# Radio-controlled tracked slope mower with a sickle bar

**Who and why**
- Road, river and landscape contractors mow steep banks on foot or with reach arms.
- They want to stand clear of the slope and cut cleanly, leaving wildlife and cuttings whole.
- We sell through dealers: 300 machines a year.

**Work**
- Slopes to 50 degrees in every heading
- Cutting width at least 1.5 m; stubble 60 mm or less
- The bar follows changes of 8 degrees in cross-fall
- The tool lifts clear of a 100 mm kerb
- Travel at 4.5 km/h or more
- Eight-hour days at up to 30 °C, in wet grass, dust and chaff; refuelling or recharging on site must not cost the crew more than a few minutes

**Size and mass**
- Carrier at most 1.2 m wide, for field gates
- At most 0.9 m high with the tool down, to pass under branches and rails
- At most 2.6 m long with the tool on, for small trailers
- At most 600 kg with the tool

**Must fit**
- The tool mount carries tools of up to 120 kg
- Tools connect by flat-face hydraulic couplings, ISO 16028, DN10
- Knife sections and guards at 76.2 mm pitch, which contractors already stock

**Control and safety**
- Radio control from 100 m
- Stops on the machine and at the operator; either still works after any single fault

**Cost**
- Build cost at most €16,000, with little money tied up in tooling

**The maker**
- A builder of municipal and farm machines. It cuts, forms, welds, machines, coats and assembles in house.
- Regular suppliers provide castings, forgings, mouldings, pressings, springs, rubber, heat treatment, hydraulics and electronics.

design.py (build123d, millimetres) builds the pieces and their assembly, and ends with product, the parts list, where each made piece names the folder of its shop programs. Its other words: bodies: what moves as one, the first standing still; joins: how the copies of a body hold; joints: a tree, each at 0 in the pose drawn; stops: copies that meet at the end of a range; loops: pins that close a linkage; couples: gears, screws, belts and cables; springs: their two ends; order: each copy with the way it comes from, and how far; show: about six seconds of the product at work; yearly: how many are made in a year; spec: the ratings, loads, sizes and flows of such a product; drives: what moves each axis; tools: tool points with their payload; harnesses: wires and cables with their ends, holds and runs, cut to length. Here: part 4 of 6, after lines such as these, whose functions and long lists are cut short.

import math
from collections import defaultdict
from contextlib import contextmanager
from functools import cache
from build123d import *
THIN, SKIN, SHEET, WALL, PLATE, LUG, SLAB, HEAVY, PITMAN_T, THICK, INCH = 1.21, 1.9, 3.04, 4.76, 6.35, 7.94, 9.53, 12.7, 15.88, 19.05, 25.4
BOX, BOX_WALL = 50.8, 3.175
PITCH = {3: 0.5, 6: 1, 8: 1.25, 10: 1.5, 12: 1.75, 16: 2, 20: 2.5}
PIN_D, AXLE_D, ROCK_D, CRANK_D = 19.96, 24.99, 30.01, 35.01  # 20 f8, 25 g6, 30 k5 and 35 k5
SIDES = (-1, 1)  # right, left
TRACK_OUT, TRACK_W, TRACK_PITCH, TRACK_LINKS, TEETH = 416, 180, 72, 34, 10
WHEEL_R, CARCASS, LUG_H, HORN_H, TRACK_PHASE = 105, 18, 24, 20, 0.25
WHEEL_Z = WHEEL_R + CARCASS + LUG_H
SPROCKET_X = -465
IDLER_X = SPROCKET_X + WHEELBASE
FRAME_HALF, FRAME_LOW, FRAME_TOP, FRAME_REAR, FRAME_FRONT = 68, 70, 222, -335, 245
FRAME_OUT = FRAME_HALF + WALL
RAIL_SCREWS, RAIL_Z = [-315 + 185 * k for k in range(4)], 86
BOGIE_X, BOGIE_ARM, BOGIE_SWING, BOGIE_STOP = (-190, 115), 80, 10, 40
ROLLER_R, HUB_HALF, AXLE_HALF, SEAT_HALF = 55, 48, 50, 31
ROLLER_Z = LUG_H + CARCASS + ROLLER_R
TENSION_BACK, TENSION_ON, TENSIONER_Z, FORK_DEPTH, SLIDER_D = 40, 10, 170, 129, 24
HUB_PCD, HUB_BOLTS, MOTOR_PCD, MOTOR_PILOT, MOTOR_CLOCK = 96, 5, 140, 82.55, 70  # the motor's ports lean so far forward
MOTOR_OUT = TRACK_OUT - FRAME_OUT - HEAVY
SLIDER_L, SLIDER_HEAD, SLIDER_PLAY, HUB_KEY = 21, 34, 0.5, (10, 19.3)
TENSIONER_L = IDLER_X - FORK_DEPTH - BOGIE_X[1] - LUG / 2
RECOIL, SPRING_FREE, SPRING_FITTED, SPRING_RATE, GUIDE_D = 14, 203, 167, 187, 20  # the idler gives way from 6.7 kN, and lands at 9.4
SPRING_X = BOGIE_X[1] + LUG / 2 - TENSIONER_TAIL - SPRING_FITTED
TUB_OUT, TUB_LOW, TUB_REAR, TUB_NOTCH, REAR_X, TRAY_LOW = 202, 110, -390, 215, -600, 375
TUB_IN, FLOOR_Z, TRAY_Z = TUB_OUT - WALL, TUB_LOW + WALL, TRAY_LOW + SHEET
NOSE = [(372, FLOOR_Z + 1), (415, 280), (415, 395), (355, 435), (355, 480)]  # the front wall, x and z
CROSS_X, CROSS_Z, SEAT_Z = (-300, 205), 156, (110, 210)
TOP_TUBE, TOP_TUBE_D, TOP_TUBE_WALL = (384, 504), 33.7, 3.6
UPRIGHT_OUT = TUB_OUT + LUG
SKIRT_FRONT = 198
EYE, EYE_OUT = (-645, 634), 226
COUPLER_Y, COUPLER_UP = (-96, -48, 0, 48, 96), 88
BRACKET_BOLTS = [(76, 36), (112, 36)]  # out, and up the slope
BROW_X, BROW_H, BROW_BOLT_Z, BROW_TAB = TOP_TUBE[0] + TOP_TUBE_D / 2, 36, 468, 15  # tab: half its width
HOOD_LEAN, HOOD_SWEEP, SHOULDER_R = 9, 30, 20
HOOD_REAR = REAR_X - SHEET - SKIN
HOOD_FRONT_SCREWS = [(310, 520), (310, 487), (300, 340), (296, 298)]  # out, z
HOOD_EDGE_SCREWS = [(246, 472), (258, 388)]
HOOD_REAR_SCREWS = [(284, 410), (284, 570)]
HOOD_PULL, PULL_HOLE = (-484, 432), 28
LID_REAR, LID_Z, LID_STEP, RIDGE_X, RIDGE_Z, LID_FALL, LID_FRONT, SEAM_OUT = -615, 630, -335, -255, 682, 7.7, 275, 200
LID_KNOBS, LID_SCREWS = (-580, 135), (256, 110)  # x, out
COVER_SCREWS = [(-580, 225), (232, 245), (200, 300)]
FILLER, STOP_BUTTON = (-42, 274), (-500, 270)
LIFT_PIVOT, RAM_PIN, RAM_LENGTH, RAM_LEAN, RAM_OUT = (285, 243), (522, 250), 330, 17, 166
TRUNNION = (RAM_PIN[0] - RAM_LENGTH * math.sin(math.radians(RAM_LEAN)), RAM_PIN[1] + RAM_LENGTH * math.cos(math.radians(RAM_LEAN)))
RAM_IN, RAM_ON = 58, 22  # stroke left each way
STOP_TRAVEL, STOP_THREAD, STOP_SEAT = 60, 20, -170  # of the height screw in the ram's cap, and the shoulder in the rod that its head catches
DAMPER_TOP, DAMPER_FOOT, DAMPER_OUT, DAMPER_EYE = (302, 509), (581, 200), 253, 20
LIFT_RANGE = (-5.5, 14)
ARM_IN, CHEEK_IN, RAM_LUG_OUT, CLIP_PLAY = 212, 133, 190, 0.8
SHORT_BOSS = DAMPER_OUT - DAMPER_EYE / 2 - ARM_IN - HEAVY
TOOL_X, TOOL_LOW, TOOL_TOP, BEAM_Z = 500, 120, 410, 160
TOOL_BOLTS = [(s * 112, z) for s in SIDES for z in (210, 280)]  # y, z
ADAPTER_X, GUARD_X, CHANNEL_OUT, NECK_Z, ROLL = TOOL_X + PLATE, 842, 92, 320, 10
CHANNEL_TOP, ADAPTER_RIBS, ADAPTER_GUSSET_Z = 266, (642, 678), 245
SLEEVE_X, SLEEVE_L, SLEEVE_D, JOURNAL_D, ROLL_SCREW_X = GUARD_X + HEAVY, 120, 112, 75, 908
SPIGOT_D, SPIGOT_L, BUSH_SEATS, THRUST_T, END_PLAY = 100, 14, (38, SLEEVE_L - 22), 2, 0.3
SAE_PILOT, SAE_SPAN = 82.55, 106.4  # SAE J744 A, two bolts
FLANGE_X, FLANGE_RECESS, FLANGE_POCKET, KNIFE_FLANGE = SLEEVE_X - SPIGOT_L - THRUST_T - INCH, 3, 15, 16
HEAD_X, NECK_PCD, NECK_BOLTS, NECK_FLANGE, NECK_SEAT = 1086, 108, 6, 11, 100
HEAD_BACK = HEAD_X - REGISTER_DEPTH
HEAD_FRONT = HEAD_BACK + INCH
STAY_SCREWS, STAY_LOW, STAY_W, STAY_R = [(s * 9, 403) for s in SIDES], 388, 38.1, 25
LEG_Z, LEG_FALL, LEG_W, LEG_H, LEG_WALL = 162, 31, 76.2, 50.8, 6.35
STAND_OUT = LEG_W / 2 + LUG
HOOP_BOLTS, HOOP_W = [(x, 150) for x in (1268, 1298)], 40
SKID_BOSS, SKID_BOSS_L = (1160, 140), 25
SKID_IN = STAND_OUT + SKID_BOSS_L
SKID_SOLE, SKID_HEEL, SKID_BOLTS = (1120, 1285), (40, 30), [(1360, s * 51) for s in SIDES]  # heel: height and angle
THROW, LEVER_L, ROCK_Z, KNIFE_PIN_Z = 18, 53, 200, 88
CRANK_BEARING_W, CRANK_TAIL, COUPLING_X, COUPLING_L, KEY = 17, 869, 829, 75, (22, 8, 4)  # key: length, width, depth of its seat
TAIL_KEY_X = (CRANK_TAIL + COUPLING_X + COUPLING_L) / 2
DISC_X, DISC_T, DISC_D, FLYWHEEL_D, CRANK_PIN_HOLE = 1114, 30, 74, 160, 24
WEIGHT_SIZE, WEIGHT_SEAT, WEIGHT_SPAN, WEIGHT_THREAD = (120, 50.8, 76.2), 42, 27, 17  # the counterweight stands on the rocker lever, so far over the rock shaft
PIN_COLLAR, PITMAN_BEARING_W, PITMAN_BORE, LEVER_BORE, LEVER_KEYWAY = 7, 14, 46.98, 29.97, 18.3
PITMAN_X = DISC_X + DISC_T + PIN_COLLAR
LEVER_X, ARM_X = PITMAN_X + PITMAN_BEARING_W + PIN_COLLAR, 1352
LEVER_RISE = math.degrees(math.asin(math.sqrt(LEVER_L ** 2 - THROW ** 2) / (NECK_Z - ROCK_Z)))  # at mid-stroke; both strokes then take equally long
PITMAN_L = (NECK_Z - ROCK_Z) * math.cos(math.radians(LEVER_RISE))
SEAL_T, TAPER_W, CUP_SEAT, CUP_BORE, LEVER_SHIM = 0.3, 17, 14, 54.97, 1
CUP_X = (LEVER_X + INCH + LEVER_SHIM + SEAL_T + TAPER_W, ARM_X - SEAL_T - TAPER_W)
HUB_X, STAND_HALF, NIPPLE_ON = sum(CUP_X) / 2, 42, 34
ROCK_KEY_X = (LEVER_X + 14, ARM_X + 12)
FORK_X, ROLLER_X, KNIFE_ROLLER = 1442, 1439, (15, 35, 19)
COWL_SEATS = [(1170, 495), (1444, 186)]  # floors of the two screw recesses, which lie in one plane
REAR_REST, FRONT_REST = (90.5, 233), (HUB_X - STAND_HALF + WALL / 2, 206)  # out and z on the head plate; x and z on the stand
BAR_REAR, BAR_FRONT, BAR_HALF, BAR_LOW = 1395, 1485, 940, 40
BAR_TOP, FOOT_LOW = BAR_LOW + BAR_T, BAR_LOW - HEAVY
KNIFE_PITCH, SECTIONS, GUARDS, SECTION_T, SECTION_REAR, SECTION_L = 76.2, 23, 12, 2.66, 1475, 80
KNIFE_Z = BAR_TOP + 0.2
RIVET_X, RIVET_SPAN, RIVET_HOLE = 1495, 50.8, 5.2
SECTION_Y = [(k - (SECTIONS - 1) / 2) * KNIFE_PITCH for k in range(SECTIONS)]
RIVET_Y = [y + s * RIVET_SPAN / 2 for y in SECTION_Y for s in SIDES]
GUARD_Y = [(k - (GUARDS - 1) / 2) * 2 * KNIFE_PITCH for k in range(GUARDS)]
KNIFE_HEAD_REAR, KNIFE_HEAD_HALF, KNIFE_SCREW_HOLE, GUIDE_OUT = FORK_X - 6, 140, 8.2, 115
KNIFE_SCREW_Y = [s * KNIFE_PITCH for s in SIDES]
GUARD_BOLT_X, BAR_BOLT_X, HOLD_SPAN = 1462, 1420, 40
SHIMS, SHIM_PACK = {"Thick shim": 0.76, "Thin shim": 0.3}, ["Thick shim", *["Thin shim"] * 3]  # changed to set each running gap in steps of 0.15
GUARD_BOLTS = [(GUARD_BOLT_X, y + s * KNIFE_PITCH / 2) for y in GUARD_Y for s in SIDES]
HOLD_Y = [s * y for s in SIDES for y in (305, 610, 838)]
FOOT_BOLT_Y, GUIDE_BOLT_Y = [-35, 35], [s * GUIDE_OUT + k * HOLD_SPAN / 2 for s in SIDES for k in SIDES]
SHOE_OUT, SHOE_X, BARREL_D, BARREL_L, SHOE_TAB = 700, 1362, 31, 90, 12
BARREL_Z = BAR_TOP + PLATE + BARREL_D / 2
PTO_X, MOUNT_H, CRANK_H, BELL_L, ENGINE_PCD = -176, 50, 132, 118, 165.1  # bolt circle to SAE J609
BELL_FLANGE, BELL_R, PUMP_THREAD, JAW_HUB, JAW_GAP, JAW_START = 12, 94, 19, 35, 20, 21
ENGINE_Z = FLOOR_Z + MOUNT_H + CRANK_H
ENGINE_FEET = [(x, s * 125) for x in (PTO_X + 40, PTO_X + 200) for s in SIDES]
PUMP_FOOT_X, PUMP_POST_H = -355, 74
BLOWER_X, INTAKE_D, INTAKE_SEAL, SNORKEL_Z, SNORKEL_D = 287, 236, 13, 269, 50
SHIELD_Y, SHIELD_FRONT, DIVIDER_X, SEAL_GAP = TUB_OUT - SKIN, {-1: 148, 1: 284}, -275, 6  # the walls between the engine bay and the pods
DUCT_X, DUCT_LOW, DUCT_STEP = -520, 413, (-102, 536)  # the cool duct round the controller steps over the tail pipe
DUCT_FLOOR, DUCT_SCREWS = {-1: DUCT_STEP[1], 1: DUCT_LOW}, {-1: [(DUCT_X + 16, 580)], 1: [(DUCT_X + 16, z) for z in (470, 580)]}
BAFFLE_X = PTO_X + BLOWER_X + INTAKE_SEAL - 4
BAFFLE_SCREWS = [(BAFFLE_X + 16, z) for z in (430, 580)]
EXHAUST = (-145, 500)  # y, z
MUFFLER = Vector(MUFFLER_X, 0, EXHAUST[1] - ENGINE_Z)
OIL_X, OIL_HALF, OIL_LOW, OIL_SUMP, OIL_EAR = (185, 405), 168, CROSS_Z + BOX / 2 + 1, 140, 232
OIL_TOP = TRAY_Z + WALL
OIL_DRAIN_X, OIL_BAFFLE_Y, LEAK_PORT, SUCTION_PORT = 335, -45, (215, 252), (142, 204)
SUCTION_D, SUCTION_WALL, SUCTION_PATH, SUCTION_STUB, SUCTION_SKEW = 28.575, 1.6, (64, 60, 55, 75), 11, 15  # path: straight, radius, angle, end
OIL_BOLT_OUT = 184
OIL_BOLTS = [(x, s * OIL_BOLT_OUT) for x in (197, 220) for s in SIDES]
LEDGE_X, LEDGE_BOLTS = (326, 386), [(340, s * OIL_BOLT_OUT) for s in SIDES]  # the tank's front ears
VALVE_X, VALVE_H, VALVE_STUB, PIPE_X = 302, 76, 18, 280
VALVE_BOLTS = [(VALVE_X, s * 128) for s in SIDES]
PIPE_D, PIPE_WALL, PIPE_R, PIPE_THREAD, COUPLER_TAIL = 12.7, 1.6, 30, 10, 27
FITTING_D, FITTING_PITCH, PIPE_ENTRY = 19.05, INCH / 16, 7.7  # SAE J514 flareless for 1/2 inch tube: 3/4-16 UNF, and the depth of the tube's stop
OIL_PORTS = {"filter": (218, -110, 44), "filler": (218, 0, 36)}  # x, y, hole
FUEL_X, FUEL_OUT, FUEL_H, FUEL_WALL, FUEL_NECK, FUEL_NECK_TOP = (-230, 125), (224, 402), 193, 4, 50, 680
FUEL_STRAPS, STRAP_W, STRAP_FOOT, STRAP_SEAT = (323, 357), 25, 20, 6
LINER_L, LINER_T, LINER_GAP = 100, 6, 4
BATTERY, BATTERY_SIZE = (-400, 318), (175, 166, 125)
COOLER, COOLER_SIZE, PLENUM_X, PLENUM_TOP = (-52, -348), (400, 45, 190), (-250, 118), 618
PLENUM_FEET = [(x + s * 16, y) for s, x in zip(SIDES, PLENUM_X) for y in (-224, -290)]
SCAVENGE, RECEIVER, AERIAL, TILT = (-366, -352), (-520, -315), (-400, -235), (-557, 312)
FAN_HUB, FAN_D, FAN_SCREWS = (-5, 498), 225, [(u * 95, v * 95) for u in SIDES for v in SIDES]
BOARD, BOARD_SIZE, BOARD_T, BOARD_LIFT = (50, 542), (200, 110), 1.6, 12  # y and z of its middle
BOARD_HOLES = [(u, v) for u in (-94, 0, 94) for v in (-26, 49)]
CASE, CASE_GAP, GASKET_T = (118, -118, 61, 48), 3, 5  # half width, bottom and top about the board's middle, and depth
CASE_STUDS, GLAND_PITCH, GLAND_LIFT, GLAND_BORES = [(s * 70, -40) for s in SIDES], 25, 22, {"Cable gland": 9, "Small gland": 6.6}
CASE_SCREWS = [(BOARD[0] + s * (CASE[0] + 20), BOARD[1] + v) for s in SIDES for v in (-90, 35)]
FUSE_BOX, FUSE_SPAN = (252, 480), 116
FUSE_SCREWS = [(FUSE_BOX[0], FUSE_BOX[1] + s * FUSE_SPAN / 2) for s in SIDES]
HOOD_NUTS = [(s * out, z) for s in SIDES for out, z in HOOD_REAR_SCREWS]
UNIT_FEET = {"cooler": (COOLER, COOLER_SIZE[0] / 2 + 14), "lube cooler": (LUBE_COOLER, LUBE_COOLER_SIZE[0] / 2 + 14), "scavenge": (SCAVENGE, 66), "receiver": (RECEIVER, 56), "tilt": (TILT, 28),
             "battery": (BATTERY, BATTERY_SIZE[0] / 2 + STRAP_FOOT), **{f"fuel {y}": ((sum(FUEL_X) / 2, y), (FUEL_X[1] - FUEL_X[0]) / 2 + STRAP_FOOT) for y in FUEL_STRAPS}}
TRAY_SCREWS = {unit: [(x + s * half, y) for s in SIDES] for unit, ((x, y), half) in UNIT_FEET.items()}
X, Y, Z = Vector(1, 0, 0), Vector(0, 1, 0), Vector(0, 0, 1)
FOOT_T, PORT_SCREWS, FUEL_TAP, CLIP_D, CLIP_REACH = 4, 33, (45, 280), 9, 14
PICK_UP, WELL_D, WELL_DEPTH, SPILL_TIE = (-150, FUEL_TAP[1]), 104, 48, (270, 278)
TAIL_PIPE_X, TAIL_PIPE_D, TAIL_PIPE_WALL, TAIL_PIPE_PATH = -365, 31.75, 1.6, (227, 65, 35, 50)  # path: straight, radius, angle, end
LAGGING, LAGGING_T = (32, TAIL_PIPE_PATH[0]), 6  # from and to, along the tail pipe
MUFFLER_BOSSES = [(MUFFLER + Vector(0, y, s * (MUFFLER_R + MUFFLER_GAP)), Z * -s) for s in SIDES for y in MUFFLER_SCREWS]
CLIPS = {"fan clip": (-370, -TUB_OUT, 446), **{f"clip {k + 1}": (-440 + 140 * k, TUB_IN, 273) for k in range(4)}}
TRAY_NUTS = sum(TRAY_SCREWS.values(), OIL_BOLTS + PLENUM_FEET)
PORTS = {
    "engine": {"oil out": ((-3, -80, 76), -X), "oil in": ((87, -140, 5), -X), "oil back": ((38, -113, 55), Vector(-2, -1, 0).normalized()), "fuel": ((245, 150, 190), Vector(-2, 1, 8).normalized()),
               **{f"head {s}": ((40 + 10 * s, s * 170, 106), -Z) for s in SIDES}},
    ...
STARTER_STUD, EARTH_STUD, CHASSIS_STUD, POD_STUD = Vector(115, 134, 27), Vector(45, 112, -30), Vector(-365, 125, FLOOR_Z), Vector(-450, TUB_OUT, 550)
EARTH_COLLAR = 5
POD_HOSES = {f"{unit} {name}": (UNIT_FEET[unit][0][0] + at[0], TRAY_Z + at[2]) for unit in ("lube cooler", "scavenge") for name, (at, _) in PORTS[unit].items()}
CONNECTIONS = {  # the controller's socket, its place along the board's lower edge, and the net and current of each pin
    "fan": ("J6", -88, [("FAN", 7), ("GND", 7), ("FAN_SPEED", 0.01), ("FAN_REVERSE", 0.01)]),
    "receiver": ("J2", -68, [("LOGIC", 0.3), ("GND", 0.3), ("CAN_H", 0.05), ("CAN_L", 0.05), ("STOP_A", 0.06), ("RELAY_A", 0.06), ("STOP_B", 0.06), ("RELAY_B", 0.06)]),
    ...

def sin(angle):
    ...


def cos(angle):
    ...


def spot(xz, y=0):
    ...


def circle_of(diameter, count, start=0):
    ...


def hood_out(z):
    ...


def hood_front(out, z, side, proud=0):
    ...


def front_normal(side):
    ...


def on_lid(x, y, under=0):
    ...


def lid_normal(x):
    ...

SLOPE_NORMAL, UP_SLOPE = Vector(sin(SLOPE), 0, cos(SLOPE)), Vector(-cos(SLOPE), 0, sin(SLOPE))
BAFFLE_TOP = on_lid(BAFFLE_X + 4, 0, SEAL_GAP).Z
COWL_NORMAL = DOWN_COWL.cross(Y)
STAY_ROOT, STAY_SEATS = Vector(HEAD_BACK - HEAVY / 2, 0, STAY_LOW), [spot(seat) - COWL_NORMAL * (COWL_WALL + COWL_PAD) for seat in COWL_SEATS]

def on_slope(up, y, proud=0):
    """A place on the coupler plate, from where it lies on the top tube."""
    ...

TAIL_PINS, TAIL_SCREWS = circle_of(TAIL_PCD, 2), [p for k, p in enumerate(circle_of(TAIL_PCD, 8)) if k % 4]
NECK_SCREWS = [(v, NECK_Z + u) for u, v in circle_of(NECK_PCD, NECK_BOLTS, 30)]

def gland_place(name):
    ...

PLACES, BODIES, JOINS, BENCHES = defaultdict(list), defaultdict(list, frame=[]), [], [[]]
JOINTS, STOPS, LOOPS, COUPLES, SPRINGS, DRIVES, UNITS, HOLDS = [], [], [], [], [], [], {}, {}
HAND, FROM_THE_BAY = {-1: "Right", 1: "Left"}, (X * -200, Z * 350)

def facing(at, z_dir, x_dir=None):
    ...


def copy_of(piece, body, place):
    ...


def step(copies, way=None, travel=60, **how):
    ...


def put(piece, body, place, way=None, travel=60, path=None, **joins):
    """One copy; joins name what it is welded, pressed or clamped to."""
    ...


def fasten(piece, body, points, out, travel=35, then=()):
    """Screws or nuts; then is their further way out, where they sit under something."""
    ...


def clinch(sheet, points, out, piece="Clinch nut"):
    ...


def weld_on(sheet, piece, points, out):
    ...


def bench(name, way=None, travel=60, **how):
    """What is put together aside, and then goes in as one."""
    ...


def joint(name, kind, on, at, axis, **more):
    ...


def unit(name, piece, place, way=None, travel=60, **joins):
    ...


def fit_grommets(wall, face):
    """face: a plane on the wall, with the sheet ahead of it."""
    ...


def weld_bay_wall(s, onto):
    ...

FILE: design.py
def weld_chassis():
    tub = put("Tub", "frame", Pos())
    members = [put("Cross member", "frame", Pos(x, 0, CROSS_Z), Y, 600, weld=[tub]) for x in CROSS_X]
    front = put("Front wall", "frame", Pos(), X, 150, weld=[tub])
    put("Brow post", "frame", facing((NOSE[-1][0], 0, BROW_BOLT_Z), X), X, weld=[front])
    put("Pump post", "frame", Pos(PUMP_FOOT_X, 0, FLOOR_Z), Z, 300, weld=[tub])
    unit("chassis", "Earth stud", Pos(CHASSIS_STUD), Z, weld=[tub])
    with bench("rear wall", -X, 260):
        rear = put("Rear wall", "frame", Pos(), weld=[tub])
        clinch(rear, [(REAR_X, *p) for p in HOOD_NUTS], X)
        clinch(rear, [(REAR_X - SHEET, *p) for p in CASE_SCREWS + FUSE_SCREWS], -X)
        clinch(rear, [on_lid(x, s * out, SKIN + SHEET) for s in SIDES for x, out in (LID_KNOBS, COVER_SCREWS[0])], -Z)
    uprights = []
    for s in SIDES:
        put("Lifting eye", "frame", Pos(0, s * EYE_OUT, 0), -X, weld=[rear])
        put("Tank ledge", "frame", Pos(0, s * OIL_BOLT_OUT, TRAY_Z), path=[[-60, -20 * s, 0], [0, 0, 200]], weld=[tub])
        with bench(f"{HAND[s]} tray", path=[[0, 0, 6], [0, s * 280, 0]]):
            tray = put(f"{HAND[s]} tray", "frame", Pos(0, 0, TRAY_LOW), weld=[tub, rear])
            clinch(tray, [(x, y, TRAY_LOW) for x, y in TRAY_NUTS if y * s > 0], -Z)
        put("Skirt", "frame", Pos((REAR_X + SKIRT_FRONT) / 2, 0, 0) * Rot(0, 0, 90 - 90 * s), path=[[0, 0, -20], [0, s * 250, 0]], weld=[tub, tray, rear])
        wall = weld_bay_wall(s, [tray, rear])
        uprights.append(put("Upright", "frame", Pos(0, s * (TUB_OUT + LUG / 2), 0), X, 200, weld=[tub, wall] if s > 0 else [tub]))
        put("Trunnion pad", "frame", facing(spot(TRUNNION, s * TUB_OUT), Y * -s), Y * -s, weld=uprights[-1:])
        with bench(f"{HAND[s]} pod bracket", Y * s, 250):
            bracket = put(f"{HAND[s]} pod bracket", "frame", Pos(), weld=[tray, uprights[-1]])
            clinch(bracket, [hood_front(*p, s) - front_normal(s) * (SKIN + SHEET) for p in HOOD_FRONT_SCREWS + HOOD_EDGE_SCREWS], -front_normal(s))
            clinch(bracket, [on_lid(x, s * out) - lid_normal(x) * (SKIN + SHEET) for x, out in COVER_SCREWS[1:]], -lid_normal(0))
        put("Long boss", "frame", facing(spot(DAMPER_TOP, s * UPRIGHT_OUT), Y * s), Y * s, weld=uprights[-1:])
        with bench(f"{HAND[s]} track frame", Y * s, 200):
            frame = put(f"{HAND[s]} track frame", "frame", Pos(0, s * TRACK_OUT, 0), weld=members)
            weld_on(frame, "Weld nut", [(x, s * (TRACK_OUT + FRAME_HALF), RAIL_Z) for x in RAIL_SCREWS], Y * -s)
            for x in BOGIE_X:
                put("Bulkhead", "frame", Pos(x, s * TRACK_OUT, 0), -Z, 160, weld=[frame])
            put("Spring seat", "frame", Pos(SPRING_X, s * TRACK_OUT, 0), -Z, 160, weld=[frame])
            for piece, member in zip(("Motor plate", "Frame doubler"), members):
                put(piece, "frame", Pos(0, s * (MOTOR_OUT + HEAVY / 2), 0), Y * -s, weld=[frame, member])
    tube = put("Top tube", "frame", Pos(spot(TOP_TUBE)), Y, 450, weld=uprights)
    with bench("coupler plate", SLOPE_NORMAL, 150):
        plate = put("Coupler plate", "frame", Pos(), weld=[tube])
        clinch(plate, [on_lid(LID_SCREWS[0], s * LID_SCREWS[1]) - lid_normal(0) * (SKIN + WALL) for s in SIDES], -lid_normal(0))
    fasten("Hood bolt", "frame", [(BROW_X + WALL, 0, BROW_BOLT_Z)], X, 20)
    put("Tank divider", "frame", Pos(DIVIDER_X, 0, 0), Z, 300, weld=[tray, wall])
    unit("pod", "Earth stud", facing(POD_STUD, Y), Y, weld=[wall])
    for piece, y in (("Heat shield", TUB_OUT), ("Fan wall", -SHIELD_Y), ("Tub", TUB_OUT)):
        fit_grommets(piece, Plane.XZ.offset(-y))
    fit_grommets("Left tray", Plane.XY.offset(TRAY_LOW))
    for name, at in CLIPS.items():
        clip = put("Cable clip", "frame", facing(at, -Y, X), -Y, 20)
        HOLDS[name] = {"by": clip, "at": list(Vector(at) + (0, -CLIP_D / 2 - 2, CLIP_REACH)), "along": list(X)}
        fasten("Screw M6x12", "frame", [Vector(at) - Y * 1.6], -Y, 60, [Z * 400])
    for s in SIDES:
        put("Cap", "frame", facing(spot(TOP_TUBE, s * (UPRIGHT_OUT + 3)), Y * s), Y * s, 20, press=[tube])


def fit_wheel(piece, name, carrier, centre, way, travel):
    along = lambda y: facing(centre + Y * y, Y)
    with bench(name, way, travel):
        wheel = put(piece, name, along(0))
        for s, y in ((1, SEAT_HALF), (-1, -SEAT_HALF - 15)):
            outer, _ = step([copy_of("Wheel bearing outer", name, along(y)), copy_of("Wheel bearing inner", carrier, along(y))], Y * s, 30)
            JOINS.append([outer, wheel, "press"])
            if s > 0:
                put("Distance tube", carrier, along(0), -Y, 90)
        put("Wheel axle", carrier, along(0), Y, 110)
        put("Axle spacer", carrier, along(-AXLE_HALF), -Y, 20)
    joint(name, "hinge", carrier, centre, Y)
    return wheel


def fit_running_gear(s):
    hand, out = HAND[s].lower(), Y * s
    at = lambda x, z, y=0: Vector(x, s * (TRACK_OUT + y), z)
    bulkheads, wheels = [f"Bulkhead-{k + 2 + s}" for k in (0, 1)], {}
    fork, recoil, base, seat = f"{hand} tensioner", f"{hand} recoil", at(BOGIE_X[1] + LUG / 2, TENSIONER_Z), at(SPRING_X, TENSIONER_Z)
    with bench(fork, X, 600):
        cylinder = step([copy_of("Tensioner barrel", recoil, facing(base, X, out)), copy_of("Tensioner rod", fork, facing(base, X, out))])
        with bench(f"{hand} fork", X):
            back = put("Fork back", fork, Pos(base + X * TENSIONER_L))
            for k in SIDES:
                put("Fork cheek", fork, Pos(at(IDLER_X, WHEEL_Z, k * (AXLE_HALF + PLATE / 2))), X, weld=[back])
        fasten("Bolt M12x25", fork, [base + X * (TENSIONER_L + HEAVY)], X)
        guide = put("Recoil rod", recoil, facing(seat, X), -X)
        spring = put("Recoil spring", "frame", facing(seat, X), -X, 250)
    washer, = fasten("Washer M16", recoil, [seat - X * HEAVY], -X, 55)
    fasten("Nut M16", recoil, [seat - X * (HEAVY + 3)], -X, 55)
    joint(recoil, "slide", "frame", base, X, range=[-RECOIL, 0])
    STOPS.extend({"joint": recoil, "at": end, "between": [stop, f"Spring seat-{SIDES.index(s) + 1}"]} for end, stop in ((-RECOIL, guide), (0, washer)))
    SPRINGS.append({"copy": spring, "from": ["frame", list(seat)], "to": [recoil, list(seat + X * SPRING_FITTED)]})
    joint(fork, "slide", recoil, base + X * 100, X, range=[-TENSION_BACK, TENSION_ON], holds_by=cylinder)
    wheels[f"{hand} idler"] = fit_wheel("Idler", f"{hand} idler", fork, at(IDLER_X, WHEEL_Z), X, 180)
    for k in SIDES:
        cheek = facing(at(IDLER_X, WHEEL_Z, k * (AXLE_HALF + PLATE)), out * k)
        put("Slider collar", fork, cheek, X, 180)
        put("Idler slider", fork, cheek, out * k, 30)
        fasten("Bolt M10x45", fork, [at(IDLER_X, WHEEL_Z, k * (AXLE_HALF + PLATE + SLIDER_L))], out * k, 55, [X * 300])
    for x, end, bulkhead in zip(BOGIE_X, ("rear", "front"), bulkheads):
        bogie = f"{hand} {end} bogie"
        with bench(bogie, -Z, 120):
            boss = put("Bogie boss", bogie, facing(at(x, ROLLER_Z), Y))
            plates = [put("Bogie plate", bogie, Pos(at(x, ROLLER_Z, k * (AXLE_HALF + PLATE / 2))), out * k, weld=[boss]) for k in SIDES]
            for k in SIDES:
                put("Pivot bush", bogie, facing(at(x, ROLLER_Z, k * 22), out * k), out * k, press=[boss])
            joint(bogie, "hinge", "frame", at(x, ROLLER_Z), Y, range=[-BOGIE_SWING, BOGIE_SWING], holds_by="load")
            STOPS.extend({"joint": bogie, "at": k * BOGIE_SWING, "between": [plates[0], bulkhead]} for k in SIDES)
            for k in SIDES:
                name = f"{hand} roller {len(wheels)}"
                wheels[name] = fit_wheel("Roller", name, bogie, at(x + k * BOGIE_ARM, ROLLER_Z), X * k, 90)
            for k in SIDES:
                fasten("Bolt M10x25", bogie, [at(x + j * BOGIE_ARM, ROLLER_Z, k * (AXLE_HALF + PLATE)) for j in SIDES], out * k)
        put("Bogie pin", "frame", facing(at(x, ROLLER_Z), out), out, 160)
    put("Track rail", "frame", Pos(at(0, 0, FRAME_OUT + PLATE / 2)), out)
    fasten("Screw M8x20", "frame", [at(x, RAIL_Z, FRAME_OUT + PLATE) for x in RAIL_SCREWS], out)
    drive, tooth = f"{hand} sprocket", Z.rotate(Axis.Y, 360 * TRACK_PHASE / TEETH)
    flange, centre = facing((SPROCKET_X, s * MOTOR_OUT, WHEEL_Z), out, Z.rotate(Axis.Y, MOTOR_CLOCK)), facing(at(SPROCKET_X, WHEEL_Z), out, tooth)
    motor = step([copy_of("Travel motor", "frame", flange), copy_of("Travel shaft", drive, facing(flange.position, out, tooth))], path=[list(out * -100), [0, 0, -170]])
    UNITS[f"travel {s}"] = motor[0], flange
    fasten("Bolt M12x25", "frame", [(flange * Pos(*p, HEAVY)).position for p in circle_of(MOTOR_PCD, 4, 45)], out)
    put("Sprocket hub", drive, centre, out, 140)
    put("Hub washer", drive, centre * Pos(0, 0, 9), out)
    fasten("Bolt M12x25", drive, [(centre * Pos(0, 0, 13)).position], out)
    sprocket, = step([copy_of("Sprocket", drive, centre)], path=[list(out * 35), [-260, 0, 0]])
    fasten("Bolt M12x35", drive, [(centre * Pos(*p, THICK / 2)).position for p in circle_of(HUB_PCD, HUB_BOLTS)], out, 40)
    track, = step([copy_of("Track", "frame", Pos(at(SPROCKET_X, WHEEL_Z)))], in_place="wound")
    joint(drive, "hinge", "frame", centre.position, Y)
    DRIVES.append({"joint": drive, "by": motor, "rated": 300, "peak": 437, "speed": 700, "brake": True})
    COUPLES.extend({"follows": name, "drive": drive, "between": [wheel, sprocket], "belt": track} for name, wheel in wheels.items())


def fit_strut(name, pieces, top, foot, y, stroke, **way):
    """A ram or damper between chassis and lift frame."""
    along = (spot(top) - spot(foot)).normalized()
    place = facing(spot(top, y), along, Y.cross(along))
    copies = step([copy_of(piece, name + part, place) for piece, part in zip(pieces, ("", " rod", " stop"))], **way)
    joint(name, "hinge", "frame", spot(top, y), Y)
    joint(f"{name} rod", "slide", name, spot(top, y) - along * 200, -along, range=stroke)
    LOOPS.append({"between": [f"{name} rod", "lift"], "at": list(spot(foot, y)), "axis": list(Y)})
    UNITS[name] = copies[0], place
    return copies


def fit_lift():
    joint("lift", "hinge", "frame", spot(LIFT_PIVOT), -Y, range=list(LIFT_RANGE))
    for s in SIDES:
        ram = fit_strut(f"{HAND[s].lower()} ram", ("Ram barrel", "Ram rod", "Ram stop"), TRUNNION, RAM_PIN, s * RAM_OUT, [-RAM_IN, RAM_ON], path=[[0, -9 * s, 0], [150, 0, 50]])
        screw, top = f"{HAND[s].lower()} ram stop", PLACES["Ram stop"][-1]
        put("Ram knob", screw, top, top.z_axis.direction)
        joint(screw, "screw", f"{HAND[s].lower()} ram", (top * Pos(0, 0, 50)).position, top.z_axis.direction, pitch=PITCH[16], range=[0, 360 * STOP_TRAVEL / PITCH[16]],
              after={"lift": LIFT_RANGE[1]}, holds_by=ram[::2])
        put(f"{HAND[s]} trunnion bracket", "frame", Pos(), Y * -s, 15)
        fasten("Bolt M10x25", "frame", [on_slope(up, s * y, PLATE) for y, up in BRACKET_BOLTS], SLOPE_NORMAL)
        fasten("Nut M10", "frame", [on_slope(up, s * y, -WALL) for y, up in BRACKET_BOLTS], -SLOPE_NORMAL, then=FROM_THE_BAY)
    with bench("lift frame", X, 260):
        beam = put("Lift beam", "lift", Pos(TOOL_X - BOX / 2, 0, BEAM_Z))
        plate = put("Tool plate", "lift", Pos(), X, weld=[beam])
        arms, lugs = {}, {}
        for s in SIDES:
            put("Lift cheek", "lift", Pos(0, s * (CHEEK_IN + LUG / 2), 0), Y * s, 100, weld=[beam, plate])
            lugs[s] = put("Ram lug", "lift", Pos(0, s * (RAM_LUG_OUT - LUG / 2), 0), Y * s, weld=[beam])
            arms[s] = put("Lift arm", "lift", Pos(0, s * (ARM_IN + HEAVY / 2), 0), Y * s, weld=[beam])
            put("Short boss", "lift", facing(spot(DAMPER_FOOT, s * (ARM_IN + HEAVY)), Y * s), Y * s, weld=[arms[s]])
        for s in SIDES:
            put("Pivot bush", "lift", facing(spot(LIFT_PIVOT, s * (UPRIGHT_OUT + 0.5)), Y * s), Y * s, press=[arms[s]])
    for s in SIDES:
        hand = HAND[s].lower()
        fasten("Pivot screw", "frame", [spot(LIFT_PIVOT, s * UPRIGHT_OUT)], Y * s, 55)
        fasten("Nut M16", "frame", [spot(LIFT_PIVOT, s * TUB_IN)], Y * -s)
        pin = put("Ram pin", "lift", facing(spot(RAM_PIN, s * RAM_LUG_OUT), Y * s), Y * s, 100, press=[lugs[s]])
        put("Circlip 20", "lift", facing(spot(RAM_PIN, s * (CHEEK_IN - CLIP_PLAY - 0.05)), Y * -s), Y * -s, 15, snap=[pin])
        put("Cap", "lift", facing(spot(RAM_PIN, s * (RAM_LUG_OUT + 10)), Y * s), Y * s, 15, press=[pin])
        fit_strut(f"{hand} damper", ("Damper tube", "Damper rod"), DAMPER_TOP, DAMPER_FOOT, s * DAMPER_OUT, [-75, 20], way=Vector(1, 0, 1).normalized(), travel=200)
        for body, end in (("frame", DAMPER_TOP), ("lift", DAMPER_FOOT)):
            fasten("Damper screw", body, [spot(end, s * (DAMPER_OUT - DAMPER_EYE / 2))], Y * s, 45)
    DRIVES.append({"joint": "lift", "by": ram[:2], "rated": 1500, "peak": 2300, "speed": 5, "brake": True})  # both rams at 40 and 60 bar, behind a holding valve


def screw_to_tray(name, height=FOOT_T, then=()):
    fasten("Bolt M6x12", "frame", [(*p, TRAY_Z + height) for p in TRAY_SCREWS[name]], Z, 20, then)


def strap_down(piece, name, base, height):
    centre, half = UNIT_FEET[name]
    place = Pos(*centre, TRAY_Z + base)
    with bench(f"{name} strap", Z, height + 30):
        strap = put(piece, "frame", place)
        put("Strap liner", "frame", place * Pos(0, 0, height + LINER_GAP), -Z, height + 10, glue=[strap])
        for s in SIDES:
            put("Strap liner", "frame", place * facing((s * (half - STRAP_FOOT + LINER_GAP), 0, height / 2), X * s, Z), X * -s, 20, glue=[strap])
    screw_to_tray(name, base + SKIN)


def fit_hydraulics():
    inward = X.rotate(Axis.Z, -SUCTION_SKEW)
    suction = facing(Vector(OIL_X[0] + SKIN / 2, *SUCTION_PORT) - inward * SUCTION_STUB, inward.cross(Z) * cos(25) - Z * sin(25), inward)
    with bench("oil tank", path=[[-4, 0, 0], [-47, 0, 44], [-30, 0, 19], [-200, 0, 0], [0, 0, 520]]):
        shell = put("Oil tank shell", "frame", Pos())
        pipe = put("Suction pipe", "frame", suction, inward, weld=[shell])
        unit("suction", "Suction union", suction, -inward, weld=[pipe])
        unit("leak", "Weld union", Pos(spot(LEAK_PORT, OIL_HALF)), Y, weld=[shell])
        front = put("Oil tank front", "frame", Pos(), -Z, 260, weld=[shell])
        put("Oil tank baffle", "frame", Pos(0, OIL_BAFFLE_Y, 0), Z, 260, weld=[shell, front])
        put("Short boss", "frame", facing((OIL_DRAIN_X, 0, OIL_SUMP), -Z), -Z, weld=[front])
        lid = put("Oil tank lid", "frame", Pos(0, 0, TRAY_Z), Z, weld=[shell, front])
        weld_on(lid, "Stud M8", [(*p, OIL_TOP) for p in VALVE_BOLTS], Z)
        weld_on(lid, "Stud M6", [(x, y + s * PORT_SCREWS, OIL_TOP) for x, y, _ in OIL_PORTS.values() for s in SIDES], Z)
        unit("valves", "Valve block", Pos(VALVE_X, 0, OIL_TOP), Z)
        fasten("Nut M8", "frame", [(*p, OIL_TOP + 8) for p in VALVE_BOLTS], Z)
    fasten("Drain plug", "frame", [(OIL_DRAIN_X, 0, OIL_SUMP - SHORT_BOSS)], -Z, 80)
    fasten("Bolt M6x12", "frame", [(*p, OIL_TOP) for p in OIL_BOLTS + LEDGE_BOLTS], Z, 300)
    for y in COUPLER_Y:
        foot = Vector(PIPE_X, y, OIL_TOP + VALVE_H + VALVE_STUB)
        with bench(f"coupler pipe {y}", path=[list(move) for move in (Z * (PIPE_THREAD + 1), *FROM_THE_BAY)]):
            pipe = put("Coupler pipe", "frame", facing(foot - Z * PIPE_ENTRY, X, Z))
            for end, way in ((foot, -Z), (on_slope(COUPLER_UP, y, -COUPLER_TAIL), SLOPE_NORMAL)):
                put("Pipe nut", "frame", facing(end + way * PIPE_THREAD, -way), way, 20, crimp=[pipe])
        fasten("Bulkhead nut", "frame", [on_slope(COUPLER_UP, y, -WALL)], -SLOPE_NORMAL, 1, [Y * 40, SLOPE_NORMAL * -20, *FROM_THE_BAY])
        put("Coupler", "frame", facing(on_slope(COUPLER_UP, y), SLOPE_NORMAL, -UP_SLOPE), SLOPE_NORMAL)
    for (name, (x, y, _)), piece, rise in zip(OIL_PORTS.items(), ("Return filter", "Filler breather"), (152, 24)):
        unit(name, piece, Pos(x, y, OIL_TOP), path=[list(move) for move in (Z * rise, *FROM_THE_BAY)])
        fasten("Nut M6", "frame", [(x, y + s * PORT_SCREWS, OIL_TOP + 6) for s in SIDES], Z, 11, FROM_THE_BAY)

def fit_power_pack():
    pto = Vector(PTO_X, 0, ENGINE_Z)
    flange = pto - X * BELL_L
    with bench("power pack", path=[[0, 0, 190], [34, 0, 0], [0, 0, 400]]):
        engine = step([copy_of("Engine", "frame", Pos(pto)), copy_of("Engine shaft", "engine shaft", facing(pto, -X, Z))])
        step([copy_of("Engine mount", "frame", Pos(*p, FLOOR_Z)) for p in ENGINE_FEET], -Z)
        fasten("Nut M10", "frame", [(*p, FLOOR_Z + MOUNT_H + 14) for p in ENGINE_FEET], Z, 20)
        for s in SIDES:
            put("Muffler shield", "frame", facing(pto + MUFFLER, Z * s, X), path=[[0, 0, s * 36], [-40, 0, s * 32], [-160, 0, 0]])
            fasten("Bolt M6x12", "frame", [pto + at - inward * THIN for at, inward in MUFFLER_BOSSES if inward.Z == -s], Z * s, 20)
        put("Pump coupling", "engine shaft", facing(pto - X * JAW_START, -X, Z), -X)
        put("Bell housing", "frame", facing(pto, -X, Z), -X, 200)
        fasten("Cap screw M10x30", "frame", [pto + Vector(-BELL_FLANGE, *p) for p in circle_of(ENGINE_PCD, 4, 45)], -X)
        pump = step([copy_of("Pump stack", "frame", Pos(flange)), copy_of("Pump shaft", "engine shaft", facing(flange, X, Z))], -X, 100)
        for s in SIDES:
            fasten("Cap screw M10x30", "frame", [flange + Vector(-14, s * SAE_SPAN / 2, 0)], -X, then=[Y * s * 160])
        put("Engine mount", "frame", Pos(PUMP_FOOT_X, 0, FLOOR_Z + PUMP_POST_H), -Z)
    with bench("air baffle", path=[[31, 0, 0], [0, 0, 520]]):
        baffle = put("Air baffle", "frame", Pos())
        for seal, z in (("Intake seal", 0), ("Snorkel seal", SNORKEL_Z)):
            put(seal, "frame", facing((BAFFLE_X, 0, ENGINE_Z + z), -X), -X, glue=[baffle])
        fit_grommets("Air baffle", Plane.YZ.offset(BAFFLE_X))
    for s in SIDES:
        fasten("Bolt M6x12", "frame", [spot(p, s * (SHIELD_Y - SKIN)) for p in BAFFLE_SCREWS], Y * -s, 20)
    fasten("Bolt M10x90", "frame", [(PUMP_FOOT_X, 0, TUB_LOW)], -Z, 95)
    fasten("Bolt M10x16", "frame", [(*p, TUB_LOW) for p in ENGINE_FEET], -Z)
    UNITS.update(engine=(engine[0], Pos(pto)), pump=(pump[0], Pos(flange)))
    joint("engine shaft", "hinge", "frame", pto, X)
    band = put("Exhaust clamp", "frame", facing((TAIL_PIPE_X, *EXHAUST), -X, Z), -X, clamp=engine[:1])
    with bench("tail pipe", -X, 300):
        pipe = put("Tail pipe", "frame", facing((TAIL_PIPE_X, *EXHAUST), -Z, -X), clamp=[band])
        put("Pipe lagging", "frame", facing((TAIL_PIPE_X - LAGGING[0], *EXHAUST), -X), X, 240, tie=[pipe])


CASE_PLACE = facing((REAR_X, *BOARD), X, Y)


def in_case(*at):
    return (CASE_PLACE * Pos(*at)).position


def fit_controller():
    glands = [in_case(*gland_place(name)) for name in CONNECTIONS]
    with bench("controller", path=[[60, 0, 0], [0, 0, 260]]):
        case = put("Controller case", "frame", CASE_PLACE)
        weld_on(case, "Stud M6", [in_case(*p, 0) for p in CASE_STUDS], -X)
        clinch(case, [in_case(*p, 0) for p in BOARD_HOLES], X, "Standoff")
        for name, at in zip(CONNECTIONS, glands):
            unit(f"{name} gland", "Small gland" if name in ("scavenge", "tilt", "stop") else "Cable gland", facing(at, -Z), -Z, 35)
        fasten("Gland nut", "frame", [p + Z * SKIN for p in glands], Z, 15)
        put("Controller board", "frame", CASE_PLACE * Pos(0, 0, BOARD_LIFT), X)
        fasten("Cap screw M3x8", "frame", [in_case(*p, BOARD_LIFT + BOARD_T) for p in BOARD_HOLES], X, 60)
    fasten("Nut M6", "frame", [in_case(*p, -SHEET) for p in CASE_STUDS], -X, 20)


def fit_pods():
    on_tray = lambda p: Pos(*p, TRAY_Z)
    hub = facing(spot(FAN_HUB, -TUB_OUT), -Y, X)
    fan = step([copy_of("Fan shroud", "frame", hub), copy_of("Fan impeller", "fan", hub)], -Y, 220)
    fasten("Screw M6x12", "frame", [(hub * Pos(*p, FOOT_T)).position for p in FAN_SCREWS], -Y)
    UNITS["fan"] = fan[0], hub
    joint("fan", "hinge", "frame", hub.position, Y)
    DRIVES.append({"joint": "fan", "by": fan, "rated": 0.2, "peak": 0.3, "speed": 18000})
    for name, piece in (("receiver", "Receiver"), ("lube cooler", "Engine oil cooler"), ("scavenge", "Scavenge pump"), ("tilt", "Tilt sensor")):
        unit(name, piece, on_tray(UNIT_FEET[name][0]), Z)
        screw_to_tray(name)
    with bench("plenum", path=[[0, -10, 0], [0, 0, 300]]):
        put("Plenum", "frame", Pos())
        fit_grommets("Plenum", Plane.YZ.offset(PLENUM_X[0]))
    fasten("Bolt M6x12", "frame", [(*p, TRAY_Z + SKIN) for p in PLENUM_FEET], Z, 20)
    with bench("fuel tank", Z, 300):
        tank = put("Fuel tank", "frame", on_tray((0, 0)))
        with bench("fuel outlet", path=[[0, 0, 22], list(Vector(FUEL_TAP) - Vector(PICK_UP)), [0, 0, FUEL_H]]):  # the weight is let down through the hole on its hose
            unit("fuel", "Fuel outlet", Pos(*FUEL_TAP, TRAY_Z + FUEL_H), weld=[tank])  # spin-welded, like the neck
            unit("pick-up", "Fuel pick-up", Pos(*PICK_UP, TRAY_Z + FUEL_WALL), -Z, rests=[tank])
        neck = put("Filler neck", "frame", Pos(*FILLER, TRAY_Z + FUEL_H), Z, weld=[tank])
    unit("well", "Spill collar", Pos(on_lid(*FILLER, SKIN)), Z, 90, press=[neck])
    put("Fuel cap", "frame", Pos(*FILLER, FUEL_NECK_TOP), Z)
    for y in FUEL_STRAPS:
        strap_down("Fuel strap", f"fuel {y}", 0, FUEL_H - STRAP_SEAT)
    unit("fuses", "Fuse box", Pos(REAR_X, *FUSE_BOX), X)
    fasten("Bolt M6x12", "frame", [(REAR_X + FOOT_T, *p) for p in FUSE_SCREWS], X, 60, [Z * 250])
    fit_controller()
    with bench("battery tray", Z, 300):
        tray = put("Battery tray", "frame", on_tray(BATTERY))
        for s in SIDES:
            put("Strap liner", "frame", on_tray(BATTERY) * facing((0, s * (BATTERY_SIZE[1] / 2 + LINER_GAP), 20), Y * s, X), Y * -s, 20, glue=[tray])
    unit("battery", "Battery", Pos(*BATTERY, TRAY_Z + SKIN), Z, 300)
    strap_down("Battery strap", "battery", SKIN, BATTERY_SIZE[2])
    for stud, way in ((CHASSIS_STUD, Z), (POD_STUD, Y)):
        fasten("Nut M6", "frame", [stud + way * (EARTH_COLLAR + 3)], way, 20)  # on the eyes of the earth leads
    unit("cooler", "Hydraulic cooler", on_tray(COOLER), -Y, 100)  # closes the plenum
    screw_to_tray("cooler")
    with bench("controller cover", X):
        cover = put("Controller cover", "frame", CASE_PLACE)
        put("Case gasket", "frame", CASE_PLACE * Pos(0, 0, CASE[3] + CASE_GAP), -X, glue=[cover])
    fasten("Bolt M6x12", "frame", [(REAR_X + SKIN, *p) for p in CASE_SCREWS], X, 80, [Z * 200])
    put("Controller shield", "frame", Pos(), path=[[70, 0, 0], [0, 0, 280]])
    for s in SIDES:
        fasten("Bolt M6x12", "frame", [spot(p, s * (SHIELD_Y - SKIN)) for p in DUCT_SCREWS[s]], Y * -s, 20)
    for s, wall in zip(SIDES, ("Fan wall-1", "Heat shield-1")):
        put(f"{HAND[s]} wall seal", "frame", Pos(0, s * (SHIELD_Y + SKIN / 2), 0), Z, 20, clamp=[wall])
    for x, edge, wall in ((DUCT_X - SKIN / 2, LID_Z - SEAL_GAP, "Controller shield-1"), (BAFFLE_X + SKIN / 2, BAFFLE_TOP, "Air baffle-1")):
        put("Cross seal", "frame", Pos(x, 0, edge) * Rot(0, 0, 90), Z, 20, clamp=[wall])


def build_knife():
    top = KNIFE_Z + SECTION_T
    with bench("knife head", Z):
        head = put("Knife head", "knife", Pos(0, 0, top))
        put("Knife fork", "knife", Pos(FORK_X, 0, 0), Z, weld=[head])
    seat = stack_on_bar("Wear plate", PLATE, "Hold down", HOLD_Y)
    bolt_through_bar("Bolt M10x40", [y + s * HOLD_SPAN / 2 for y in HOLD_Y for s in SIDES], seat + WALL)
    with bench("knife", Y, 1900):
        put("Knife strip", "knife", Pos(RIVET_X, 0, KNIFE_Z - PLATE))
        sections = {round(y / KNIFE_PITCH): copy_of("Knife section", "knife", Pos(SECTION_REAR, y, KNIFE_Z)) for y in SECTION_Y}
        for first in (0, 1):
            step(list(sections.values())[first::2], Z)
        rivets = fasten("Rivet", "knife", [(RIVET_X, y, top) for y in RIVET_Y], Z)
        JOINS.extend([rivet, sections[round(y / KNIFE_PITCH)], "stake"] for rivet, y in zip(rivets, RIVET_Y))
    fasten("Bolt M8x16", "knife", [(RIVET_X, y, top + PLATE) for y in KNIFE_SCREW_Y], Z, 20)


def stack_on_bar(guide, thickness, clip, row):
    """Guides, shims and the clips over them; gives the height of the clips' seat."""
    z = BAR_TOP
    for piece, rise in ((guide, thickness), *[(shim, SHIMS[shim]) for shim in SHIM_PACK], (clip, 0)):
        step([copy_of(piece, "roll", Pos(BAR_BOLT_X, y, z)) for y in row], Z)
        z += rise
    return z


def bolt_through_bar(bolt, row, top, under=BAR_LOW):
    fasten(bolt, "roll", [(BAR_BOLT_X, y, top) for y in row], Z, 36)
    fasten("Nut M10", "roll", [(BAR_BOLT_X, y, under) for y in row], -Z, 20)


def build_cutter_bar():
    put("Bar", "roll", Pos(0, 0, BAR_LOW))
    step([copy_of("Twin guard", "roll", Pos(GUARD_BOLT_X, y, BAR_LOW)) for y in GUARD_Y], -Z)
    fasten("Guard screw", "roll", [(*p, BAR_TOP) for p in GUARD_BOLTS], Z)
    fasten("Nut M10", "roll", [(*p, BAR_LOW - 7) for p in GUARD_BOLTS], -Z, 20)
    build_knife()
    for s in SIDES:
        end = s * (SHOE_OUT + BARREL_L / 2)
        with bench(f"{HAND[s]} shoe mount", Z):
            mount = put("Shoe mount", "roll", Pos(BAR_BOLT_X, s * SHOE_OUT, BAR_TOP))
            put("Shoe barrel", "roll", facing((SHOE_X, end - s * BARREL_L, BARREL_Z), Y * s), Z, weld=[mount])
        bolt_through_bar("Bolt M10x35", [s * SHOE_OUT + k * HOLD_SPAN / 2 for k in SIDES], BAR_TOP + PLATE)
        put(f"{HAND[s]} shoe", "roll", Pos(SHOE_X, end, 0), path=[[0, s * 10, 0], [0, 0, -100]])
        fasten("Bolt M12x25", "roll", [(SHOE_X, end + s * WALL, BARREL_Z)], Y * s)


WRIST = Vector(0, LEVER_L * cos(LEVER_RISE), ROCK_Z + LEVER_L * sin(LEVER_RISE))  # with the knife at mid-stroke
TO_WRIST = WRIST - Z * NECK_Z
THROW_WAY = TO_WRIST.normalized().rotate(Axis.X, math.degrees(math.acos((TO_WRIST.length ** 2 + THROW ** 2 - PITMAN_L ** 2) / (2 * TO_WRIST.length * THROW))))
CRANK_PIN = Z * NECK_Z + THROW_WAY * THROW


def fit_key(body, centre, radius, way):
    put("Key", body, facing(Vector(centre) + way * (radius - KEY[2]), way, X), way, 8)


def weld_head():
    plate = put("Head plate", "roll", facing((HEAD_BACK, 0, NECK_Z), X, Y))
    leg = put("Leg", "roll", Pos(HEAD_FRONT, 0, LEG_Z) * Rot(0, LEG_FALL, 0), X, weld=[plate])
    foot = put("Foot", "roll", Pos(0, 0, FOOT_LOW), -Z, weld=[leg])
    ends = [put(piece, "roll", Pos(), Z, weld=[leg]) for piece in ("Stand back", "Stand front")]
    hub = put("Rocker hub", "roll", facing((HUB_X, 0, ROCK_Z), X, Z), Z, weld=ends)
    for s in SIDES:
        gusset = put("Stand side", "roll", Pos(0, s * (LEG_W + LUG) / 2, 0), Y * s, weld=[plate, leg, foot, hub, *ends])
        put("Skid boss", "roll", facing(spot(SKID_BOSS, s * STAND_OUT), Y * s), Y * s, weld=[gusset])
        put("Cowl rest", "roll", facing((HEAD_FRONT, s * REAR_REST[0], REAR_REST[1]), Z * s, Y * -s), X, weld=[plate])
        put("Cowl rest", "roll", facing(spot(FRONT_REST, s * STAND_OUT), X * s, -Z), Y * s, weld=[gusset])
    return hub


def fit_rock_shaft(hub):
    on_shaft = lambda x, way=X: facing((x, 0, ROCK_Z), way, -Z)
    on_pin = lambda x: facing((x, 0, KNIFE_PIN_Z), X)
    rear, front = on_shaft(CUP_X[0], -X), on_shaft(CUP_X[1])
    put("Cup spacer", "roll", on_shaft(HUB_X), X, 150, press=[hub])
    put("Taper cup", "roll", rear, -X, 30, press=[hub])
    put("Taper cup", "roll", front, X, 30, press=[hub])
    with bench("rocker", X, 200):
        shaft = put("Rock shaft", "rocker", on_shaft(ARM_X))
        fit_key("rocker", (ROCK_KEY_X[1], 0, ROCK_Z), ROCK_D / 2, -Z)
        arm = put("Rocker arm", "rocker", on_shaft(ARM_X), -X, 210, press=[shaft])
        put("Taper seal", "rocker", front, -X, 200)
        put("Taper cone", "rocker", front, -X, 200, press=[shaft])
        put("Rocker spacer", "rocker", on_shaft(HUB_X), -X, 200)
        pin = put("Knife pin", "rocker", on_pin(ARM_X + INCH), X, press=[arm])
        fasten("Nut M16", "rocker", [(ARM_X, 0, KNIFE_PIN_Z)], -X)
        put("Knife roller", "rocker", on_pin(ROLLER_X), X)
        put("Circlip 15", "rocker", on_pin(ROLLER_X + KNIFE_ROLLER[2] + 0.05), X, 15, snap=[pin])
    put("Taper cone", "rocker", rear, -X, 50, press=[shaft])
    put("Taper seal", "rocker", rear, -X, 50)
    put("Lever shim", "rocker", on_shaft(LEVER_X + INCH), -X, 50)  # chosen to bring the lever into the pitman's plane
    fit_key("rocker", (ROCK_KEY_X[0], 0, ROCK_Z), ROCK_D / 2, -Z)
    lever = put("Rocker lever", "rocker", on_shaft(LEVER_X), -X, 26, press=[shaft])
    put("Hub washer", "rocker", on_shaft(LEVER_X, -X), -X, 20)
    fasten("Bolt M12x25", "rocker", [(LEVER_X - 4, 0, ROCK_Z)], -X, 28)
    return lever


def fit_crank(lever):
    on_crank = lambda x: facing((x, 0, NECK_Z), X, THROW_WAY)
    on_pin = lambda pin, x, way=X: facing(pin + X * x, way, WRIST - CRANK_PIN)
    with bench("crank", path=[[26, 0, 0], [0, 0, 6], [234, 0, 0]]):
        crank = put("Crankshaft", "crank", on_crank(HEAD_X))
        put("Flywheel", "crank", facing((DISC_X, 0, NECK_Z), X, -Z), X, press=[crank])
        pin = put("Crank pin", "crank", on_pin(CRANK_PIN, DISC_X + DISC_T), X, press=[crank])
    for x in (HEAD_X - CRANK_BEARING_W, HEAD_X - NECK_SEAT):
        _, inner = step([copy_of("Crank bearing outer", "roll", on_crank(x)), copy_of("Crank bearing inner", "crank", on_crank(x))], -X, 230)
        JOINS.append([inner, crank, "press"])
        if x > HEAD_X - NECK_SEAT:
            for piece, body in (("Crank spacer", "crank"), ("Bearing spacer", "roll")):
                put(piece, body, on_crank(HEAD_X - NECK_SEAT + CRANK_BEARING_W), -X, 230)
    put("Circlip 35", "crank", on_crank(HEAD_X - NECK_SEAT - 1.5), -X, 130, snap=[crank])
    fit_key("crank", (TAIL_KEY_X, 0, NECK_Z), 12.5, THROW_WAY)
    put("Knife coupling", "crank", on_crank(COUPLING_X), -X)
    neck = put("Neck", "roll", facing((HEAD_X, 0, NECK_Z), X, -Z), -X, 270)
    fasten("Cap screw M8x25", "roll", [(HEAD_X - NECK_FLANGE, *p) for p in NECK_SCREWS], -X)
    with bench("pitman", X, 25, turn={"at": list(CRANK_PIN), "axis": list(X), "angle": 60}):
        pitman = put("Pitman", "pitman", on_pin(CRANK_PIN, PITMAN_X + (PITMAN_BEARING_W - PITMAN_T) / 2))
        for body, at in (("crank", CRANK_PIN), ("rocker", WRIST)):
            outer, _ = step([copy_of("Pitman bearing outer", "pitman", on_pin(at, PITMAN_X)), copy_of("Pitman bearing inner", body, on_pin(at, PITMAN_X))], X, 30)
            JOINS.append([outer, pitman, "press"])
    JOINS.append(["Pitman bearing inner-1", pin, "press"])
    put("Circlip 20", "crank", on_pin(CRANK_PIN, PITMAN_X + PITMAN_BEARING_W + 0.05), X, 15, snap=[pin])
    wrist = put("Wrist pin", "rocker", on_pin(WRIST, LEVER_X, -X), X, press=[lever, "Pitman bearing inner-2"])
    put("Circlip 20", "rocker", on_pin(WRIST, PITMAN_X - 0.05, -X), path=[[-8, 0, 0], [0, 120, -40]], snap=[wrist])  # from the side, under the cowl rest
    return neck


def build_cutter_head():
    neck = fit_crank(fit_rock_shaft(weld_head()))
    fasten("Grease nipple", "roll", [(HUB_X + NIPPLE_ON, 0, ROCK_Z + LEG_W / 2)], Z)
    seat = Vector(LEVER_X + INCH / 2, 0, ROCK_Z + WEIGHT_SEAT)
    put("Counterweight", "rocker", Pos(seat + Z * WEIGHT_SIZE[2] / 2), Z, 160)
    fasten("Bolt M10x90", "rocker", [seat + Vector(0, s * WEIGHT_SPAN / 2, WEIGHT_SIZE[2]) for s in SIDES], Z, 95)
    put("Cowl stay", "roll", Pos(), Z, 60)
    fasten("Cap screw M8x25", "roll", [(HEAD_BACK - HEAVY, *p) for p in STAY_SCREWS], -X)
    with bench("cutter bar", X, 120):
        build_cutter_bar()
    keepers = stack_on_bar("Head guide", LUG, "Head keeper", [s * GUIDE_OUT for s in SIDES])
    bolt_through_bar("Bolt M10x40", FOOT_BOLT_Y, BAR_TOP, FOOT_LOW)
    bolt_through_bar("Bolt M10x55", GUIDE_BOLT_Y, keepers + PLATE, FOOT_LOW)
    with bench("centre skid", -Z, 170):
        skid = put("Centre skid", "roll", Pos())
        for s in SIDES:
            put("Skid ear", "roll", Pos(0, s * (SKID_IN + WALL / 2), 0), Z, weld=[skid])
    for s in SIDES:
        fasten("Bolt M12x25", "roll", [spot(SKID_BOSS, s * (SKID_IN + WALL))], Y * s)
    fasten("Bolt M10x35", "roll", [(*p, FOOT_LOW - WALL) for p in SKID_BOLTS], -Z)
    fasten("Nut M10", "roll", [(*p, BAR_LOW) for p in SKID_BOLTS], Z, 20)
    with bench("cowl hoop", X, 150):
        hoop = put("Cowl hoop", "roll", Pos())
        put("Weld nut", "roll", facing(STAY_SEATS[1] - COWL_NORMAL * WALL, -COWL_NORMAL), -COWL_NORMAL, 14, weld=[hoop])
    for s in SIDES:
        fasten("Bolt M8x16", "roll", [spot(p, s * (STAND_OUT + WALL)) for p in HOOP_BOLTS], Y * s)
    return neck


def fit_tool():
    on_neck = lambda x, way=X: facing((x, 0, NECK_Z), way, Y)
    with bench("adapter", X):
        back = put("Adapter plate", "lift", Pos(ADAPTER_X, 0, 0))
        channel = put("Adapter channel", "lift", Pos(), X, weld=[back])
        guard = put("Guard plate", "lift", Pos(GUARD_X, 0, 0), X, weld=[channel])
        for s in SIDES:
            put("Adapter gusset", "lift", facing(Z * ADAPTER_GUSSET_Z, Z * s, X), Y * s, weld=[back, channel])
            for x in ADAPTER_RIBS:
                put("Adapter rib", "lift", facing(X * x, Z, X * s), Z, weld=[channel])
        ribs = {s: put("Roll stop", "lift", Pos(0, s * (CHANNEL_OUT + SLAB / 2), 0), Y * s, weld=[channel, guard]) for s in SIDES}
        sleeve = put("Roll sleeve", "lift", facing((SLEEVE_X, 0, NECK_Z), X, -Z), X, weld=[guard])
        for s, seat in zip(SIDES, BUSH_SEATS):
            put("Roll bush", "lift", on_neck(SLEEVE_X + seat, X * s), X * s, press=[sleeve])
    for s in SIDES:
        fasten("Bolt M12x35", "lift", [(ADAPTER_X + SLAB, y, z) for y, z in TOOL_BOLTS if y * s > 0], X, 80, [Y * s * 45, Z * 300])
    fasten("Nut M12", "lift", [(TOOL_X, *p) for p in TOOL_BOLTS], -X, 55)
    with bench("cutter head", X, 170):
        neck = build_cutter_head()
        put("Thrust washer", "roll", on_neck(SLEEVE_X + SLEEVE_L + END_PLAY), -X, 170)
    put("Thrust washer", "roll", on_neck(FLANGE_X + INCH), -X)
    flange = put("Motor flange", "roll", on_neck(FLANGE_X), -X)
    for u, v in TAIL_PINS:
        put("Spring pin", "roll", facing((FLANGE_X + FLANGE_POCKET, v, NECK_Z + u), X), -X, press=[neck, flange])
    fasten("Cap screw M8x25", "roll", [(FLANGE_X + FLANGE_POCKET, v, NECK_Z + u) for u, v in TAIL_SCREWS], -X, 45)
    fasten("Roll screw", "lift", [(ROLL_SCREW_X, -SLEEVE_D / 2, NECK_Z)], -Y)
    face = Vector(FLANGE_X, 0, NECK_Z)
    motor = step([copy_of("Knife motor", "roll", Pos(face)), copy_of("Knife motor shaft", "crank", facing(face, X, THROW_WAY))], -X, 70)
    UNITS["knife"] = motor[0], Pos(face)
    for s in SIDES:
        fasten("Cap screw M12x35", "roll", [face + Vector(-KNIFE_FLANGE, s * SAE_SPAN / 2, 0)], -X, 37, [Y * s * 120])
    fasten("Cowl pad", "roll", STAY_SEATS, COWL_NORMAL)
    put("Cowl", "roll", Pos(), COWL_NORMAL, 320)
    for piece, rise in (("Cowl washer", 0), ("Screw M8x20", 2)):
        fasten(piece, "roll", [spot(seat) + COWL_NORMAL * rise for seat in COWL_SEATS], COWL_NORMAL)
    for y in COUPLER_Y:
        unit(f"plug {y}", "Coupler cap" if y < 0 else "Coupler plug", facing(on_slope(COUPLER_UP, y), SLOPE_NORMAL, -UP_SLOPE), SLOPE_NORMAL)
    joint("roll", "hinge", "lift", (ROLL_SCREW_X, 0, NECK_Z), X, range=[-ROLL, ROLL], after={"lift": LIFT_RANGE[1]}, holds_by="load")
    STOPS.extend({"joint": "roll", "at": s * ROLL, "between": [flange, ribs[-s]]} for s in SIDES)
    middle = X * (PITMAN_X + PITMAN_BEARING_W / 2)
    joint("crank", "hinge", "roll", (HEAD_X - CRANK_BEARING_W / 2, 0, NECK_Z), X)
    joint("pitman", "hinge", "crank", CRANK_PIN + middle, X)
    joint("rocker", "hinge", "roll", (CUP_X[1] + CUP_SEAT / 2, 0, ROCK_Z), X)
    joint("knife", "slide", "roll", (RIVET_X, 0, KNIFE_Z), Y, range=[-39, 39])
    LOOPS.append({"between": ["pitman", "rocker"], "at": list(WRIST + middle), "axis": list(X)})
    LOOPS.append({"between": ["knife", "rocker"], "type": "slot", "at": [FORK_X + HEAVY / 2, 0, KNIFE_PIN_Z], "axis": list(X), "along": list(Z)})
    DRIVES.append({"joint": "crank", "by": motor, "rated": 30, "peak": 45, "speed": 4500})


def fit_hoods():
    for s in SIDES:
        with bench(f"{HAND[s]} hood", Y * s, 260):
            hood = put(f"{HAND[s]} hood", "frame", Pos())
            out = Vector(0, s * cos(HOOD_LEAN), sin(HOOD_LEAN))
            put("Hood pull", "frame", facing(spot(HOOD_PULL, s * hood_out(HOOD_PULL[1])), out, X), out, snap=[hood])
        fasten("Hood bolt", "frame", [hood_front(*p, s) for p in HOOD_FRONT_SCREWS], front_normal(s), 20)
        fasten("Edge screw", "frame", [hood_front(*p, s) for p in HOOD_EDGE_SCREWS], front_normal(s), 14)
        fasten("Hood bolt", "frame", [(HOOD_REAR, s * y, z) for y, z in HOOD_REAR_SCREWS], -X, 20)


def fit_covers():
    with bench("right cover", Z, 120):
        put("Right cover", "frame", Pos())
        unit("aerial", "Aerial", Pos(on_lid(*AERIAL)), Z)
        fasten("Gland nut", "frame", [on_lid(*AERIAL, SKIN)], -Z)
    with bench("left cover", Z, 120):
        put("Left cover", "frame", Pos())
        panel = Pos(on_lid(*STOP_BUTTON))
        button = step([copy_of("Stop body", "frame", panel), copy_of("Stop head", "stop button", panel)], Z)
        put("Stop nut", "frame", panel * Pos(0, 0, 2 - SKIN), -Z)
        unit("stop", "Stop contacts", panel, -Z)
    joint("stop button", "slide", "frame", panel.position + Z * 39, -Z, range=[0, 5], holds_by=button)
    for x, out in COVER_SCREWS:
        fasten("Screw M6x12", "frame", [on_lid(x, s * out) for s in SIDES], lid_normal(x), 20)
    put("Lid", "frame", Pos(), Z, 120)
    for piece, (x, out) in (("Lid knob", LID_KNOBS), ("Screw M6x12", LID_SCREWS)):
        fasten(piece, "frame", [on_lid(x, s * out) for s in SIDES], lid_normal(x), 20)


weld_chassis()
fit_lift()
for side in SIDES:
    fit_running_gear(side)
fit_hydraulics()
fit_power_pack()
fit_pods()
fit_tool()
fit_covers()
fit_hoods()



HARNESSES = []
HOSE_BORES = {7: 4, 10: 5, 12: 6, 15: 8, 16: 10, 19: 12, 36: 25}


def on_unit(name, at, way):
    """A place and a direction of a unit, in the machine's frame."""
    place = UNITS[name][1]
    return (place * Pos(at)).position, (place * Pos(way)).position - place.position


def listed(*run):
    """In a run, a name is a hold, a number a free length, and a point leads the way."""
    return [list(item) if isinstance(item, tuple) else item for item in run]


def holds_of(run):
    return {name: HOLDS[name] for name in run if name in HOLDS}


def union(kind, name, of=None):
    at, out = on_unit(of or kind, *PORTS[kind][name])
    return {"on": UNITS[of or kind][0], "by": "fitting", "at": list(at), "out": list(out)}
